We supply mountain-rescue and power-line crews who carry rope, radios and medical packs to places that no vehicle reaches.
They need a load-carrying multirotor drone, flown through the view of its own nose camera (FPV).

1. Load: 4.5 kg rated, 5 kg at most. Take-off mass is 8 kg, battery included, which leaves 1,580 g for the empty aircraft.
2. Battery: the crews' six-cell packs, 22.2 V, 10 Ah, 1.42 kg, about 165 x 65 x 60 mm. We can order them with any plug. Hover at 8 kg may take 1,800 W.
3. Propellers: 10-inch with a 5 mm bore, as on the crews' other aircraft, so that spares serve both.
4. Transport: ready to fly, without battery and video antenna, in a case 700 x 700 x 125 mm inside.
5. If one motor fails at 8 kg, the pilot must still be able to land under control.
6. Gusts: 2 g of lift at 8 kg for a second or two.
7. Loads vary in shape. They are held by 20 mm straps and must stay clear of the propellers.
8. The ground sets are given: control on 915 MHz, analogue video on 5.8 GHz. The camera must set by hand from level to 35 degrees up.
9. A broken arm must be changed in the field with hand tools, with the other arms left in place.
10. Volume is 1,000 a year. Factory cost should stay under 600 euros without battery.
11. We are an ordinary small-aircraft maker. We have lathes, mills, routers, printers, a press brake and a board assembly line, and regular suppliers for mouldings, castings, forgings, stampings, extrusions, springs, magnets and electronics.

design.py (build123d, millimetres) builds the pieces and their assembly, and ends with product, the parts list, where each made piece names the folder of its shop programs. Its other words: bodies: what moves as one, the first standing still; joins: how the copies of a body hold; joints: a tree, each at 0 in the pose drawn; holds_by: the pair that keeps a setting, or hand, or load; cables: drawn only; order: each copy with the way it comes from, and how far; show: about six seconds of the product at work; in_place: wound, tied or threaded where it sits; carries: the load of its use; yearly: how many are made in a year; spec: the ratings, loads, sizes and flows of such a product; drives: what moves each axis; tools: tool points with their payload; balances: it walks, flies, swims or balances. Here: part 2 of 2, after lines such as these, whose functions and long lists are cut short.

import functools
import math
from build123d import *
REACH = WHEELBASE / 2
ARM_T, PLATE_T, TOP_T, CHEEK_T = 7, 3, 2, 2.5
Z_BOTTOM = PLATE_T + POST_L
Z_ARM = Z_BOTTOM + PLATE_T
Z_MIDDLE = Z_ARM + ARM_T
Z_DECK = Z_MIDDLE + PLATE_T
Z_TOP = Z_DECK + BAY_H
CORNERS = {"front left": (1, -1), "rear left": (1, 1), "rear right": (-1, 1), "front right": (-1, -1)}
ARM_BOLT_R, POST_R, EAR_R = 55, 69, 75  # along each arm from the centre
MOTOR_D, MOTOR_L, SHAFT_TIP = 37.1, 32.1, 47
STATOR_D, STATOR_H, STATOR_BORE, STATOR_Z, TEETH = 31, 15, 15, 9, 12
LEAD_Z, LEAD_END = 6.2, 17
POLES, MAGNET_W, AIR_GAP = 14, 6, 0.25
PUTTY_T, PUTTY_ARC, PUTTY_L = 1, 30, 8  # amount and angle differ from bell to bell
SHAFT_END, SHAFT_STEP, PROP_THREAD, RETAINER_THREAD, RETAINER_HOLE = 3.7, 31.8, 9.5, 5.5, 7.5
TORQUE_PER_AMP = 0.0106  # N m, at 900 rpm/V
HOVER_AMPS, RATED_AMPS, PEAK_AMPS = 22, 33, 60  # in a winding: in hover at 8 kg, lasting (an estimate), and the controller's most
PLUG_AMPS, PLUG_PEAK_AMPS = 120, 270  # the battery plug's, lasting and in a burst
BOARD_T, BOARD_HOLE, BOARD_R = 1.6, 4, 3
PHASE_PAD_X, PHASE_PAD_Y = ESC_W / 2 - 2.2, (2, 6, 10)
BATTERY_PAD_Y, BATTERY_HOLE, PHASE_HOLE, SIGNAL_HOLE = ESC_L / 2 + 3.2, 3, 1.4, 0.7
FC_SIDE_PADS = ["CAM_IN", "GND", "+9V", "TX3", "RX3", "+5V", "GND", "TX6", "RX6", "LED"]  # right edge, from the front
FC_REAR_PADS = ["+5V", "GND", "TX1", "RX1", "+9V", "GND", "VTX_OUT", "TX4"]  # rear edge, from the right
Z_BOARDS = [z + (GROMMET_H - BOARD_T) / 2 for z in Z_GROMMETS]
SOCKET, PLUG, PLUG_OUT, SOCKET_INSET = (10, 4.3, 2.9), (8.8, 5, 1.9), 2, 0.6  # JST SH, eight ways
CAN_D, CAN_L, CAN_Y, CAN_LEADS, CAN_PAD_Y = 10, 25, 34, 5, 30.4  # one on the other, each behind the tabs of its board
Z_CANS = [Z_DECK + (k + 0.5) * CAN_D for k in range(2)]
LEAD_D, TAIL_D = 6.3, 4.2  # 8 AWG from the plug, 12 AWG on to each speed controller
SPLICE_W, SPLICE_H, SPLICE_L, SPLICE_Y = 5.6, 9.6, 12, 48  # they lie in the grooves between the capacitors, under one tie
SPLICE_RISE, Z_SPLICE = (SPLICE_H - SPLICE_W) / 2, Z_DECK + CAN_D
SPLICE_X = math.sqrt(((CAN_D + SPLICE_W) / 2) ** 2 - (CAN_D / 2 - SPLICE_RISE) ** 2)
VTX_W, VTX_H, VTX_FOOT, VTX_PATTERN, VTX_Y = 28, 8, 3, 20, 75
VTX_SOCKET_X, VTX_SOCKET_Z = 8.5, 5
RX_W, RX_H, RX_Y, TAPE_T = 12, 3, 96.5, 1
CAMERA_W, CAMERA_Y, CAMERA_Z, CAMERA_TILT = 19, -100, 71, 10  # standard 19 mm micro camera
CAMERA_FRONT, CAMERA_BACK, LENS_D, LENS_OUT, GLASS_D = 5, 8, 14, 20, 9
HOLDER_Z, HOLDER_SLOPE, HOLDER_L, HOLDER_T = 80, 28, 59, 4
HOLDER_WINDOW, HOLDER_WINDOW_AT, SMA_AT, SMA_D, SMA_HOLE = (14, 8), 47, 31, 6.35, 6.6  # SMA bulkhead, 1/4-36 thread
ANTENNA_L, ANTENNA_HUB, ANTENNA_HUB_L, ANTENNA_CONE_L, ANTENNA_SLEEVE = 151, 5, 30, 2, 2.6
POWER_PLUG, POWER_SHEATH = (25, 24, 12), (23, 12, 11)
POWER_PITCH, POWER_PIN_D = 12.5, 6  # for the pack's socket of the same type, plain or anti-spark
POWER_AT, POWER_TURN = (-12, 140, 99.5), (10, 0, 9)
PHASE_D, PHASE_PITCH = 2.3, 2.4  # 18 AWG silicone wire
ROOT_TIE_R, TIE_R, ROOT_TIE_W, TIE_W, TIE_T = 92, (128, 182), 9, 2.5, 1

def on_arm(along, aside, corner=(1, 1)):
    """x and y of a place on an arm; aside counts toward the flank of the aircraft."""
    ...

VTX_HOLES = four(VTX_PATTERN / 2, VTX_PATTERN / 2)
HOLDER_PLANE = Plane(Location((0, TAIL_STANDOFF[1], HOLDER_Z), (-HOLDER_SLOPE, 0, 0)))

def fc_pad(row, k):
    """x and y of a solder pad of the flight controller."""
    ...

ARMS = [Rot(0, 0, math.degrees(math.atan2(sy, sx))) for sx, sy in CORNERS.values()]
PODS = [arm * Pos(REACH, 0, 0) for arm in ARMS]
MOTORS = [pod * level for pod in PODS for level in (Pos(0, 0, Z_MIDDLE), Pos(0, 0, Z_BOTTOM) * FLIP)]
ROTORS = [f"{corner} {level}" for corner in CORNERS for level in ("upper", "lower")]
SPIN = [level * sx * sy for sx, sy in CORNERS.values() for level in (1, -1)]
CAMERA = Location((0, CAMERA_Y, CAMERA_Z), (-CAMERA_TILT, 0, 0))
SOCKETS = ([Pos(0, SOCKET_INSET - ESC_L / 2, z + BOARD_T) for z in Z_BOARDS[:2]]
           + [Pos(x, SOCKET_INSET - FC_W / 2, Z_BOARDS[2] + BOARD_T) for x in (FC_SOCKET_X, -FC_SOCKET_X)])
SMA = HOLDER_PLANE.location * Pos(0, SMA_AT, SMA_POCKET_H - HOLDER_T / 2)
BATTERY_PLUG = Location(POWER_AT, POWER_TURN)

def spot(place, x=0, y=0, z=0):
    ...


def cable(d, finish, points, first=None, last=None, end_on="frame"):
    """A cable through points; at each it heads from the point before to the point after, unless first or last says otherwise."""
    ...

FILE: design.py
def phase_wires(corner):
    """Three wires along the top of an arm to the upper board, and three along its underside and round its flank to the lower board."""
    wires, lift = [], PHASE_D / 2 + 0.1
    over, under = Z_MIDDLE + lift, Z_ARM - lift
    low_pad, high_pad = (z + BOARD_T + PHASE_D / 2 for z in Z_BOARDS[:2])
    inward, level = (*on_arm(-1, 0, corner), 0), (-corner[0], -0.6 * corner[1], 0)
    for k, pad_y in enumerate(PHASE_PAD_Y[::-1]):
        v = (k - 1) * PHASE_PITCH
        run = [TIE_R[1] + 6, TIE_R[1] - 6, TIE_R[0] + 6, TIE_R[0] - 6, ROOT_TIE_R + 8, ROOT_TIE_R]
        upper = [(REACH - LEAD_END, v, Z_MIDDLE + LEAD_Z), (REACH - 34, v, over + 2), *[(r, v, over) for r in run],
                 (EAR_R + 2, v + 3.5, Z_DECK + 2.6), (POST_R - 7, v + 7, Z_DECK + 2), (44, v + 8, Z_DECK + 6)]
        lower = [(REACH - LEAD_END, v, Z_BOTTOM - LEAD_Z), (REACH - 34, v, under - 4), *[(r, v, under) for r in run[:-2]], (ROOT_TIE_R + 8, v, under),
                 (ROOT_TIE_R, v, under), (EAR_R + 5, v + 10.5, under - 0.8),
                 (POST_R, v + 15.5, Z_ARM + 1.6), (56, v + 17, Z_MIDDLE + 1), (40, v + 14, low_pad - 2.2)]
        for way, z in ((upper, high_pad), (lower, low_pad)):
            points = [(*on_arm(r, aside, corner), h) for r, aside, h in way] + [(corner[0] * PHASE_PAD_X, corner[1] * pad_y, z)]
            wires.append(cable(PHASE_D, "black plastic", points, inward, level))
    return wires


def battery_wires():
    """8 AWG from the plug to a splice, 12 AWG from there to the tab of each board, and each capacitor's sleeved legs to its own holes."""
    wires, aft = [], (0, 1, 0)
    out = list(Vector(spot(BATTERY_PLUG, y=1)) - Vector(POWER_AT))
    for side, colour in ((1, "red plastic"), (-1, "black plastic")):
        x, leg = side * SPLICE_X, side * CAN_LEADS / 2
        wires.append(cable(LEAD_D, colour, [(x + side * 0.5, SPLICE_Y + SPLICE_L / 2, Z_SPLICE + SPLICE_RISE), (side * 8, VTX_Y - 11, Z_SPLICE + 6), (side * 4, VTX_Y + 4, Z_TOP - 6),
                                            (side * 3.6, 97, Z_TOP - 2), spot(BATTERY_PLUG, side * POWER_PITCH / 2, -POWER_SHEATH[1] - 3),
                                            spot(BATTERY_PLUG, side * POWER_PITCH / 2, -4)], aft, out))
        for board, can, way in zip(Z_BOARDS, Z_CANS, (-1, 1)):
            top = board + BOARD_T
            wires.append(cable(TAIL_D, colour, [(x, BATTERY_PAD_Y, top + TAIL_D / 2), (x, SPLICE_Y - SPLICE_L / 2, Z_SPLICE + way * TAIL_D / 2)], aft, aft))
            wires.append(cable(1, colour, [(leg, CAN_PAD_Y, top + 0.5), (leg, CAN_Y, can)], (0, 0.3, 1) if way > 0 else aft, aft))
    return wires


def harnesses():
    """Eight wires from each speed controller to the flight controller."""
    colours = ["red", "black", "yellow", "black", "white", "white", "white", "white"]
    wires = []
    for low, high, reach in ((SOCKETS[0], SOCKETS[2], 7), (SOCKETS[1], SOCKETS[3], 4)):
        for k, colour in enumerate(colours):
            a, b = (spot(socket, k - 3.5, -PLUG_OUT, SOCKET[2] / 2) for socket in (low, high))
            wires.append(cable(0.7, f"{colour} plastic", [a, ((a[0] + b[0]) / 2, a[1] - reach, (a[2] + b[2]) / 2), b], (0, -1, 0), (0, 1, 0)))
    return wires


def signal_wires():
    wires, z = [], Z_BOARDS[2] + BOARD_T + 0.4
    ahead = list(Vector(spot(CAMERA, y=-1)) - CAMERA.position)
    for k, colour in enumerate(("yellow", "black", "red")):  # camera, with a loop for its tilt
        x, y = fc_pad(FC_SIDE_PADS, k)
        wires.append(cable(0.8, f"{colour} plastic", [(x, y, z), (x + 5 + k, y - 2, z + 3.5), (k - 9.5, -22, z + 5), (k - 8, -45, z), (k - 5, -66, Z_DECK + 8),
                                                    spot(CAMERA, 1.25 * (k - 1), CAMERA_BACK + 2, 4)], (1, 0, 0.4), ahead, "camera"))
    for k, colour in enumerate(("red", "black", "white", "yellow")):  # receiver
        x, y = fc_pad(FC_REAR_PADS, k)
        wires.append(cable(0.8, f"{colour} plastic", [(x, y, z), (k - 12, CAN_Y - 2, z + 2), (k - 15.5, SPLICE_Y, z + 1), (k - 15.5, CAN_Y + CAN_L, z),
                                                    (k - 11.5, VTX_Y + 6, z - 2.5), (k - 8, VTX_Y + VTX_W / 2 + 3, z - 6.5), (1.2 * k - 5, RX_Y - RX_W / 2 + 1.2, Z_DECK + TAPE_T + 1)], (0, 1, 0.3), (0, 0, -1)))
    for k, colour in enumerate(("red", "black", "yellow", "green")):  # video transmitter
        x, y = fc_pad(FC_REAR_PADS, k + 4)
        wires.append(cable(0.8, f"{colour} plastic", [(x, y, z), (0.9 * k + 9, BATTERY_PAD_Y - 1, z + 1), (0.9 * k + 11.5, CAN_Y + 1, Z_SPLICE),
                                                    (0.9 * k + 7.5, SPLICE_Y - 6, Z_DECK + 2.5), (0.9 * k + 6.5, SPLICE_Y + 3, Z_DECK + 2),
                                                    (VTX_SOCKET_X + k - 1.5, VTX_Y - VTX_W / 2 - 1, Z_DECK + VTX_SOCKET_Z)], (0, 1, 0.3), (0, 1, 0)))
    tongue, down = HOLDER_PLANE.location, list(HOLDER_PLANE.y_dir)
    wires.append(cable(1.8, "black plastic", [(0, VTX_Y + VTX_W / 2 + 2.5, Z_DECK + VTX_FOOT + 4), (0, RX_Y + 5, Z_DECK + 5.6), spot(SMA, 0, -7, -4)], (0, 1, 0), down))
    wires.append(cable(1.1, "black plastic", [(3, RX_Y + 5.5, Z_DECK + TAPE_T + 2), spot(tongue, 6, 21, -4.5), spot(tongue, 6.5, SMA_AT + 2, -4),
                                             spot(tongue, 2, HOLDER_WINDOW_AT - 3, -2.6), spot(tongue, 0, HOLDER_WINDOW_AT + 4), spot(tongue, 0, HOLDER_L - ANTENNA_HUB / 2)], (0, 1, 0), down))
    return wires


# ================================================================ product
def names(piece, first, last=None):
    return [f"{piece}-{k}" for k in range(first, (last or first) + 1)]


def share(piece, n, each):
    """The copies of a piece that belong to the n-th motor, arm or board."""
    return names(piece, (n - 1) * each + 1, n * each)


def propeller(n):
    return f"Propeller {'CCW' if SPIN[n - 1] > 0 else 'CW'}-{SPIN[:n].count(SPIN[n - 1])}"


def magnets(n):
    return share("North magnet", n, POLES // 2) + share("South magnet", n, POLES // 2)


def thread(male, d, pitch, start, end):
    return {"male": male, "d": d, "pitch": pitch, "from": list(start), "to": list(end)}


def put(what, way, travel):
    return {"put": what, "from": list(way), "travel": travel}


def motor_steps(n):
    """Once its glue has cured, the bell is spun on a balancing machine and trimmed with putty in two planes, to G6.3: 0.2 g mm."""
    out = 1 if n % 2 else -1
    up, down = (0, 0, out), (0, 0, -out)
    inward = list(Vector(spot(MOTORS[n - 1], -PUTTY_T)) - MOTORS[n - 1].position)
    bearings = list(zip(share("Bearing outer ring", n, 2), share("Bearing inner ring", n, 2)))
    return [{"group": f"bell {n}", "steps": [{"put": names("Motor shaft", n)}, put(names("Bell cap", n), up, 30), put(names("Flux ring", n), down, 30),
                                             *[put(share(f"{pole} magnet", n, POLES // 2), down, 25) for pole in ("North", "South")],
                                             {"put": names("Cap putty", n), "path": [inward, [0, 0, -25 * out]]}, put(names("Ring putty", n), down, 25)]},
            {"group": f"motor {n}", "steps": [{"put": names("Motor base", n)}, put(names("Stator core", n) + names("Stator winding", n), up, 25),
                                              put(list(bearings[0]), down, 12), put(list(bearings[1]), up, 10), put([f"@bell {n}"], up, 30),
                                              put(names("Preload O-ring", n), down, 10), put(names("Shaft washer", n), down, 10), put(names("Shaft screw", n), down, 12)]}]


def arm_steps(n):
    """A bare arm slides in between the plates until its fork is home on the stack screw, and is bolted before the next one comes."""
    return [put(names("Arm", n), (ARMS[n - 1] * Pos(1, 0, 0)).position, EAR_R + 15), put(names("Arm bolt", n), DOWN, 20)]


def pod_steps(n):
    upper, lower = 2 * n - 1, 2 * n
    return [*motor_steps(upper), *motor_steps(lower),
            {"group": f"pod {n}", "steps": [{"put": names("Motor plate", n)}, put(share("Press nut", n + 2, 4), DOWN, 5), put([f"@motor {lower}"], DOWN, 10),
                                            put(share("Lower motor screw", n, 4), UP, 12)]},
            put([f"@motor {upper}"], UP, 10), put(share("Upper motor screw", n, 4), DOWN, 15),
            put([f"@pod {n}"], DOWN, 10), put(share("Motor plate bolt", n, 4), UP, 45)]


def board_steps(n, board, sockets):
    return [{"group": f"board {n}", "steps": [{"put": [board]}, put(sockets, UP, 5), put(share("Grommet", n, 4), UP, 8)]}, put([f"@board {n}"], UP, 30)]


UP, DOWN = (0, 0, 1), (0, 0, -1)
EIGHT, FOUR = range(1, 9), range(1, 5)
CARBON = {"material": "phenolic laminate", "finish": "#2b2c2b plastic"}  # 3K carbon fibre laminate
BLACK_STEEL, ANODISED = {"finish": "blackened steel"}, "#1d1d1f anodised"
STATOR = "wound frameless stator 3115, 12 slots, 900 rpm/V, 25.2 V, 64.7 A"
BEARING = "ball bearing MR126ZZ 6x12x4"
FPV_CAMERA = "FPV camera 19 x 19, 2.1 mm lens, 5-30 V 1 W"
PLUG_TYPE = f"two-pole battery plug with {POWER_PIN_D} mm pins, male, {PLUG_AMPS} A, {PLUG_PEAK_AMPS} A peak"
JST = "JST SH 8-way connector, 1 A"
THREAD_LOCKED = [*zip(names("Shaft screw", 1, 8), names("Motor shaft", 1, 8)),
                 *[(screw, f"Motor base-{2 * n - k}") for k, level in enumerate(("Lower", "Upper")) for n in FOUR for screw in share(f"{level} motor screw", n, 4)],
                 *zip(names("Stack screw", 1, 4) + names("Arm bolt", 1, 4) + names("Motor plate bolt", 1, 16), names("Press nut", 1, 24)),
                 *zip(names("Stack screw", 1, 4), names("Stack nut", 1, 4)),
                 *zip(names("Frame bolt", 1, 8), names("Body standoff", 1, 4) + names("Tray post", 1, 4)),
                 *zip(names("Standoff screw", 1, 4), names("Nose standoff", 1, 2) + names("Body standoff", 5, 6)),
                 *zip(names("Top screw", 1, 8), names("Body standoff", 1, 6) + names("Nose standoff", 1, 2)),
                 *zip(names("Tray screw", 1, 4), names("Tray post", 1, 4)),
                 *zip(names("Transmitter screw", 1, 4), 4 * ["Video transmitter-1"]),
                 *zip(names("Camera screw", 1, 2), 2 * ["Camera-1"])]  # the camera's case is ABS: these two take a low-strength locker made for plastics
PUTTY = {"bought": "two-part epoxy balancing putty", "finish": "#2f6fb5 plastic"}
TIE = {"bought": "cable tie 2.5 x 100", "material": "PA6", "finish": "black plastic", "grams": 0.2, "flexible": True}

product = {
    "name": "Coaxial X8 FPV drone, 10 inch",
    "yearly": 1000,
    "pieces": {
        "Bottom plate": {"folder": "bottom_plate", **CARBON},
        "Middle plate": {"folder": "middle_plate", **CARBON},
        "Top plate": {"folder": "top_plate", **CARBON},
        "Tray": {"folder": "tray", **CARBON},
        "Arm": {"folder": "arm", **CARBON},
        "Motor plate": {"folder": "motor_plate", **CARBON},
        "Camera plate": {"folder": "camera_plate", **CARBON},
        "Body standoff": {"folder": "body_standoff", "material": "aluminium 6061-T6", "finish": ANODISED},
        "Nose standoff": {"folder": "nose_standoff", "material": "aluminium 6061-T6", "finish": ANODISED},
        "Tray post": {"folder": "tray_post", "material": "aluminium 6061-T6", "finish": "#b0141c anodised"},
        "Antenna holder": {"folder": "antenna_holder", "material": "PA12", "finish": "#3a3b3a plastic"},
        "Motor base": {"folder": "motor_base", "material": "aluminium 7075-T6", "finish": ANODISED},
        "Bell cap": {"folder": "bell_cap", "material": "aluminium 7075-T6", "finish": ANODISED},
        "Flux ring": {"folder": "flux_ring", "material": "mild steel S235", "finish": "blackened steel"},
        "Motor shaft": {"folder": "motor_shaft", "material": "stainless steel 420", "finish": "stainless steel",
                        "threads": [thread(True, 5, 0.8, (0, 0, SHAFT_TIP), (0, 0, SHAFT_TIP - PROP_THREAD)),
                                    thread(False, 3, 0.5, (0, 0, SHAFT_END), (0, 0, SHAFT_END + RETAINER_THREAD))]},
        "Propeller CW": {"folder": "propeller_cw", "material": "PA6-GF30", "finish": "#262827 plastic"},
        "Propeller CCW": {"folder": "propeller_ccw", "material": "PA6-GF30", "finish": "#262827 plastic"},
        "Speed controller": {"folder": "speed_controller", "material": "FR4", "finish": "#173a6e plastic"},
        "Flight controller": {"folder": "flight_controller", "material": "FR4", "finish": "#173a6e plastic"},
        "Stator core": {"bought": STATOR, "material": "electrical steel M270-35A", "finish": "#2f5a3c paint", "grams": 36.5},
        "Stator winding": {"bought": STATOR, "material": "copper", "finish": "#6e2a1c paint", "grams": 16},  # enamelled wire
        "Bearing outer ring": {"bought": BEARING, "material": "bearing steel 100Cr6", "finish": "steel", "grams": 1.1},
        "Bearing inner ring": {"bought": BEARING, "material": "bearing steel 100Cr6", "finish": "steel", "grams": 0.6},
        "North magnet": {"bought": "arc magnet NdFeB N52H 15 x 6 x 1.1, north pole inside", "finish": "nickel", "grams": 0.73},
        "South magnet": {"bought": "arc magnet NdFeB N52H 15 x 6 x 1.1, south pole inside", "finish": "nickel", "grams": 0.73},
        "Cap putty": {**PUTTY, "grams": 0.04},
        "Ring putty": {**PUTTY, "grams": 0.02},
        "Preload O-ring": {"bought": "ORING 6x1", "material": "rubber NBR"},
        "Shaft washer": {"bought": "washer DIN 9021 M3", "material": "stainless steel 304", "finish": "stainless steel", "grams": 0.35},
        "Shaft screw": {"bought": "ISO7380 M3x5", **BLACK_STEEL},
        "Propeller nut": {"bought": "flange lock nut DIN 6926 M5", "material": "mild steel S235", "grams": 1.8, **BLACK_STEEL,
                          "threads": [thread(False, 5, 0.8, (0, 0, 0), (0, 0, 7))]},
        "Press nut": {"bought": "CLINCH M3", "finish": "zinc steel"},  # the knurled kind for laminates
        "Stack screw": {"bought": "ISO7380 M3x35", **BLACK_STEEL},
        "Arm bolt": {"bought": "ISO7380 M3x16", **BLACK_STEEL},
        "Frame bolt": {"bought": "ISO7380 M3x20", **BLACK_STEEL},
        "Standoff screw": {"bought": "ISO7380 M3x10", **BLACK_STEEL},
        "Top screw": {"bought": "ISO7380 M3x8", **BLACK_STEEL},
        "Tray screw": {"bought": "ISO10642 M3x10", **BLACK_STEEL},
        "Motor plate bolt": {"bought": "ISO7380 M3x12", **BLACK_STEEL},
        "Upper motor screw": {"bought": "ISO10642 M3x12", **BLACK_STEEL},
        "Lower motor screw": {"bought": "ISO10642 M3x8", **BLACK_STEEL},
        "Stack nut": {"bought": "ISO4032 M3"},
        "Transmitter screw": {"bought": "ISO4762 M2x6", **BLACK_STEEL},
        "Camera screw": {"bought": "ISO4762 M2x6", **BLACK_STEEL},
        "Camera washer": {"bought": "ISO7089 M2", **BLACK_STEEL},
        "Grommet": {"bought": "M3 stack grommet for a 4 mm hole", "material": "silicone", "finish": "#3f97ad rubber", "grams": 0.12},
        "Harness socket": {"bought": JST, "material": "PA6", "finish": "white plastic", "grams": 0.2},
        "Harness plug": {"bought": JST, "material": "PA6", "finish": "white plastic", "grams": 0.1},
        "Capacitor": {"bought": "low-ESR electrolytic capacitor 680 uF 50 V, 10 x 25", "finish": "black plastic", "grams": 3.2},
        "Lead splice": {"bought": "crimp splice for one 8 AWG and two 12 AWG wires, in heat-shrink", "material": "copper", "finish": "black plastic", "grams": 1.6},
        "Video transmitter": {"bought": "5.8 GHz 2.5 W video transmitter with heat sink, 7-26 V", "material": "aluminium 6061-T6", "finish": "#a3121f paint", "grams": 19,
                              "threads": [thread(False, 2, 0.4, (x, y, 0), (x, y, 4)) for x, y in VTX_HOLES]},
        "Receiver": {"bought": "915 MHz receiver 12 x 12, 5 V 0.5 W", "finish": "black plastic", "grams": 0.6},
        "Foam tape": {"bought": "double-sided foam tape 12 x 12 x 1", "material": "foam", "finish": "dark grey rubber", "grams": 0.05},
        "T antenna": {"bought": "915 MHz T antenna, 151 mm", "material": "PVC", "finish": "black plastic", "grams": 3.4},
        "SMA socket": {"bought": "SMA bulkhead jack, right angle", "material": "brass C360", "finish": "blackened steel", "grams": 3.5,
                       "threads": [thread(True, SMA_D, 0.706, (0, 0, 11), (0, 0, 0))]},
        "SMA nut": {"bought": "SMA panel nut 1/4-36", "material": "brass C360", "finish": "blackened steel", "grams": 0.4,
                    "threads": [thread(False, SMA_D, 0.706, (0, 0, 0), (0, 0, 2))]},
        "Camera": {"bought": FPV_CAMERA, "material": "ABS", "finish": "black plastic", "grams": 5.7,
                   "threads": [thread(False, 2, 0.4, (side * CAMERA_W / 2, 0, 0), (side * (CAMERA_W / 2 - 4), 0, 0)) for side in (1, -1)]},
        "Camera lens": {"bought": FPV_CAMERA, "material": "glass", "finish": "#0c1018 plastic", "grams": 0.3},
        "Battery plug": {"bought": PLUG_TYPE, "material": "PA6", "finish": "#f5c400 plastic", "grams": 4.1},
        "Plug sheath": {"bought": PLUG_TYPE, "material": "PA6", "finish": "#55585a plastic", "grams": 2.4},
        "Plug pin": {"bought": PLUG_TYPE, "material": "brass C360", "finish": "gold", "grams": 5},
        "Root cable tie": TIE,
        "Cable tie": TIE,
        "Lead tie": {**TIE, "bought": "cable tie 2.5 x 150", "grams": 0.3},
        "Battery pad": {"bought": "self-adhesive closed-cell foam pad 100 x 50 x 5", "material": "foam", "finish": "dark grey rubber", "grams": 2.4},
    },
    "bodies": {
        "frame": ["Bottom plate-1"],
        **{f"{ROTORS[n - 1]} rotor": [f"{piece}-{n}" for piece in ("Motor shaft", "Bell cap", "Flux ring", "Cap putty", "Ring putty", "Preload O-ring",
                                                                  "Shaft washer", "Shaft screw", "Propeller nut")]
           + [propeller(n)] + share("Bearing inner ring", n, 2) + magnets(n) for n in EIGHT},
        "camera": ["Camera-1", "Camera lens-1", "Camera screw-1", "Camera screw-2"],
    },
    "joins": [
        *[[nut, "Middle plate-1", "press"] for nut in names("Press nut", 1, 8)],
        *[[nut, f"Motor plate-{n}", "press"] for n in FOUR for nut in share("Press nut", n + 2, 4)],
        *[[f"Stator core-{n}", f"Motor base-{n}", "glue"] for n in EIGHT],
        *[[ring, f"Motor base-{n}", "press"] for n in EIGHT for ring in share("Bearing outer ring", n, 2)],
        *[[f"Bell cap-{n}", f"Motor shaft-{n}", "press"] for n in EIGHT],
        *[[f"Flux ring-{n}", f"Bell cap-{n}", "glue"] for n in EIGHT],
        *[[screw, nut, "glue"] for screw, nut in THREAD_LOCKED],  # medium thread locker, which a key undoes
        *[[magnet, f"Flux ring-{n}", "glue"] for n in EIGHT for magnet in magnets(n)],
        *[[f"{dab} putty-{n}", f"{piece}-{n}", "glue"] for n in EIGHT for dab, piece in (("Cap", "Bell cap"), ("Ring", "Flux ring"))],
        *[[f"Harness socket-{n}", board, "solder"] for n, board in zip(FOUR, names("Speed controller", 1, 2) + 2 * ["Flight controller-1"])],
        *[["Lead tie-1", held, "tie"] for held in ["Middle plate-1", "Capacitor-2", *names("Lead splice", 1, 2)]],
        ["Foam tape-1", "Middle plate-1", "glue"],
        ["Battery pad-1", "Top plate-1", "glue"],
        ["Receiver-1", "Foam tape-1", "glue"],
        ["T antenna-1", "Antenna holder-1", "snap"],
        *[["Antenna holder-1", standoff, "press"] for standoff in names("Body standoff", 5, 6)],
        *[[tie, f"Arm-{n}", "tie"] for n in FOUR for tie in names("Root cable tie", n) + share("Cable tie", n, 2)],
    ],

    "joints": [
        *[{"name": name, "type": "hinge", "on": "frame", "moves": f"{name} rotor", "at": spot(motor, z=STATOR_Z + STATOR_H / 2), "axis": [0, 0, 1]}
          for name, motor in zip(ROTORS, MOTORS)],
        {"name": "camera tilt", "type": "hinge", "on": "frame", "moves": "camera", "at": [0, CAMERA_Y, CAMERA_Z], "axis": [-1, 0, 0],
         "range": [-35, 40 - CAMERA_TILT], "holds_by": ["Camera-1", "Camera plate-1"]},  # flown at 0 to 40 degrees above level
    ],
    # Direct drive: 0.35 N m lasting, 0.64 N m at the peak, 13,500 rpm. Hover at 8 kg asks 0.23 N m.
    "drives": [{"joint": ROTORS[n - 1], "by": [f"Stator core-{n}", f"Flux ring-{n}"], "rated": round(TORQUE_PER_AMP * RATED_AMPS, 2),
                "peak": round(TORQUE_PER_AMP * PEAK_AMPS, 2), "speed": 13500 * 6, "brake": False} for n in EIGHT],
    "tools": [{"on": "Tray-1", "at": [0, 0, PLATE_T], "payload_kg": 4.5}],
    "balances": True,
    "carries": [{"on": ["Tray-1"], "newtons": 49}, {"on": ["Top plate-1"], "newtons": 14}],  # 5 kg of load below, the 1.42 kg battery strapped on top
    # Rails and what they feed
    #   VBAT 22.2 V (25.2 V full) from a 6S 10 Ah 50C pack, sold apart: 80 A in hover at 8 kg.
    #        A 120 A plug and 8 AWG to two splices, then 12 AWG to each speed controller; 680 uF 50 V and a surge clamp on each, and 60 V regulators behind them.
    #        There is no fuse: the flight controller adds up both boards' shunts and allows the plug's peak of 270 A for 2 s, then 120 A.
    #        So the 60 A peak is for the motors of one corner, not for all eight at once. Hover stays within the plug's lasting 120 A.
    #   Upper motors: the four 60 A bridges of the upper speed controller; lower motors: those of the lower one; three 18 AWG wires each.
    #        Each channel's direction is set in its speed controller, to the flight controller's coaxial X8 layout.
    #        No brakes and no encoders: the bridges brake, and read the rotor's position from its back-EMF.
    #   Each harness: VBAT, ground, current signal, a second ground and four DShot signals.
    #   9 V 2 A from the flight controller: camera (3 wires) and video transmitter (4 wires, coax to the SMA socket; screw its antenna on before power).
    #   5 V 3 A from the flight controller: receiver (4 wires, coax to the T antenna), and 3.3 V for processor, gyro, barometer and overlay chip.
    #   Stop: the arming switch or loss of the link sends "stop" on every DShot line, and all bridges open; unplugging the battery isolates.
    "cables": [wire for corner in CORNERS.values() for wire in phase_wires(corner)] + battery_wires() + harnesses() + signal_wires(),
    "order": [
        {"group": "deck", "steps": [{"put": ["Middle plate-1"]}, put(names("Press nut", 1, 8), UP, 5), put(["Foam tape-1"], UP, 5), put(["Receiver-1"], UP, 5),
                                    put(["Video transmitter-1"], UP, 10), put(names("Transmitter screw", 1, 4), DOWN, 10)]},
        # Bottom plate, first arm and deck drop over the pins of a bench jig, by their post holes
        {"put": ["Bottom plate-1"]},
        put(["Arm-1"], UP, 20),
        put(["@deck"], UP, 20),
        put(["Arm bolt-1"], DOWN, 20),
        put(names("Stack screw", 1, 4), DOWN, 40),
        *[step for n in FOUR[1:] for step in arm_steps(n)],
        # Each standoff and post is run onto its bolt, which is already through the plates
        put(names("Frame bolt", 1, 4) + names("Standoff screw", 1, 4), DOWN, 25),
        put(names("Body standoff", 1, 6) + names("Nose standoff", 1, 2), UP, 20),
        put(names("Frame bolt", 5, 8), UP, 30),
        put(names("Tray post", 1, 4), DOWN, 20),
        *[step for n in FOUR for step in pod_steps(n)],
        {"group": "tail", "steps": [{"put": ["Antenna holder-1"]}, put(["T antenna-1"], HOLDER_PLANE.y_dir, 15), put(["SMA socket-1"], -HOLDER_PLANE.z_dir, 15),
                                    put(["SMA nut-1"], HOLDER_PLANE.z_dir, 12)]},
        put(["@tail"], UP, 30),
        # Each board is soldered and inspected while it lies open: first the lower one's capacitor, two battery tails and twelve motor wires
        *board_steps(1, "Speed controller-1", names("Harness socket", 1) + names("Harness plug", 1)),
        put(["Capacitor-1"], UP, 30),
        put(names("Lead splice", 1, 2), UP, 30),
        put(["Battery plug-1", "Plug sheath-1", "Plug pin-1", "Plug pin-2"], UP, 20),
        # Then the upper one's; only soft wire joins the two, and its tabs stay open from above
        *board_steps(2, "Speed controller-2", names("Harness socket", 2) + names("Harness plug", 2)),
        put(["Capacitor-2"], UP, 30),
        *board_steps(3, "Flight controller-1", names("Harness socket", 3, 4) + names("Harness plug", 3, 4)),
        put(names("Stack nut", 1, 4), UP, 10),
        {"group": "nose", "steps": [{"put": ["Camera-1", "Camera lens-1"]},
                                    *[put([f"{piece}-{n}"], (side, 0, 0), 10) for n, side in ((1, 1), (2, -1)) for piece in ("Camera plate", "Camera washer", "Camera screw")]]},
        put(["@nose"], UP, 45),
        {"put": ["Lead tie-1"] + names("Root cable tie", 1, 4) + names("Cable tie", 1, 8), "in_place": "tied"},
        put(["Top plate-1"], UP, 20),
        put(names("Top screw", 1, 8), UP, 12),
        put(["Battery pad-1"], UP, 20),
        put(["Tray-1"], DOWN, 10),
        put(names("Tray screw", 1, 4), DOWN, 12),
        put([propeller(n) for n in EIGHT[::2]], UP, 20),
        put([f"Propeller nut-{n}" for n in EIGHT[::2]], UP, 12),
        put([propeller(n) for n in EIGHT[1::2]], DOWN, 20),
        put([f"Propeller nut-{n}" for n in EIGHT[1::2]], DOWN, 12),
    ],
    "show": [
        {"move": {"camera tilt": 25}, "seconds": 1},
        {"move": {name: 360 * spin for name, spin in zip(ROTORS, SPIN)}, "seconds": 1.5},
        {"move": {name: 1800 * spin for name, spin in zip(ROTORS, SPIN)}, "seconds": 2, "steady": True},
        {"move": {name: (3600 if "rear" in name else 2880) * spin for name, spin in zip(ROTORS, SPIN)}, "seconds": 1.5, "steady": True},
    ],
    "spec": {
        "grams": 1580,
        "volts": 22.2,
        "watts": 1800,  # in hover at 8 kg
        "loads": [{"on": f"Arm-{n}", "newtons": 66, "way": [0, 0, 1], "at": spot(pod, z=Z_MIDDLE)} for n, pod in zip((1, 2), PODS)]  # both motors at their peak; the right arms mirror these
        + [{"on": "Tray-1", "newtons": 165, "way": [0, 0, -1], "at": [0, 0, PLATE_T]},  # load and battery at 3.4 g, more than the plug's peak allows
           {"on": "Top plate-1", "newtons": 47, "way": [0, 0, -1], "at": [0, 0, Z_TOP + TOP_T]}],
    },
}
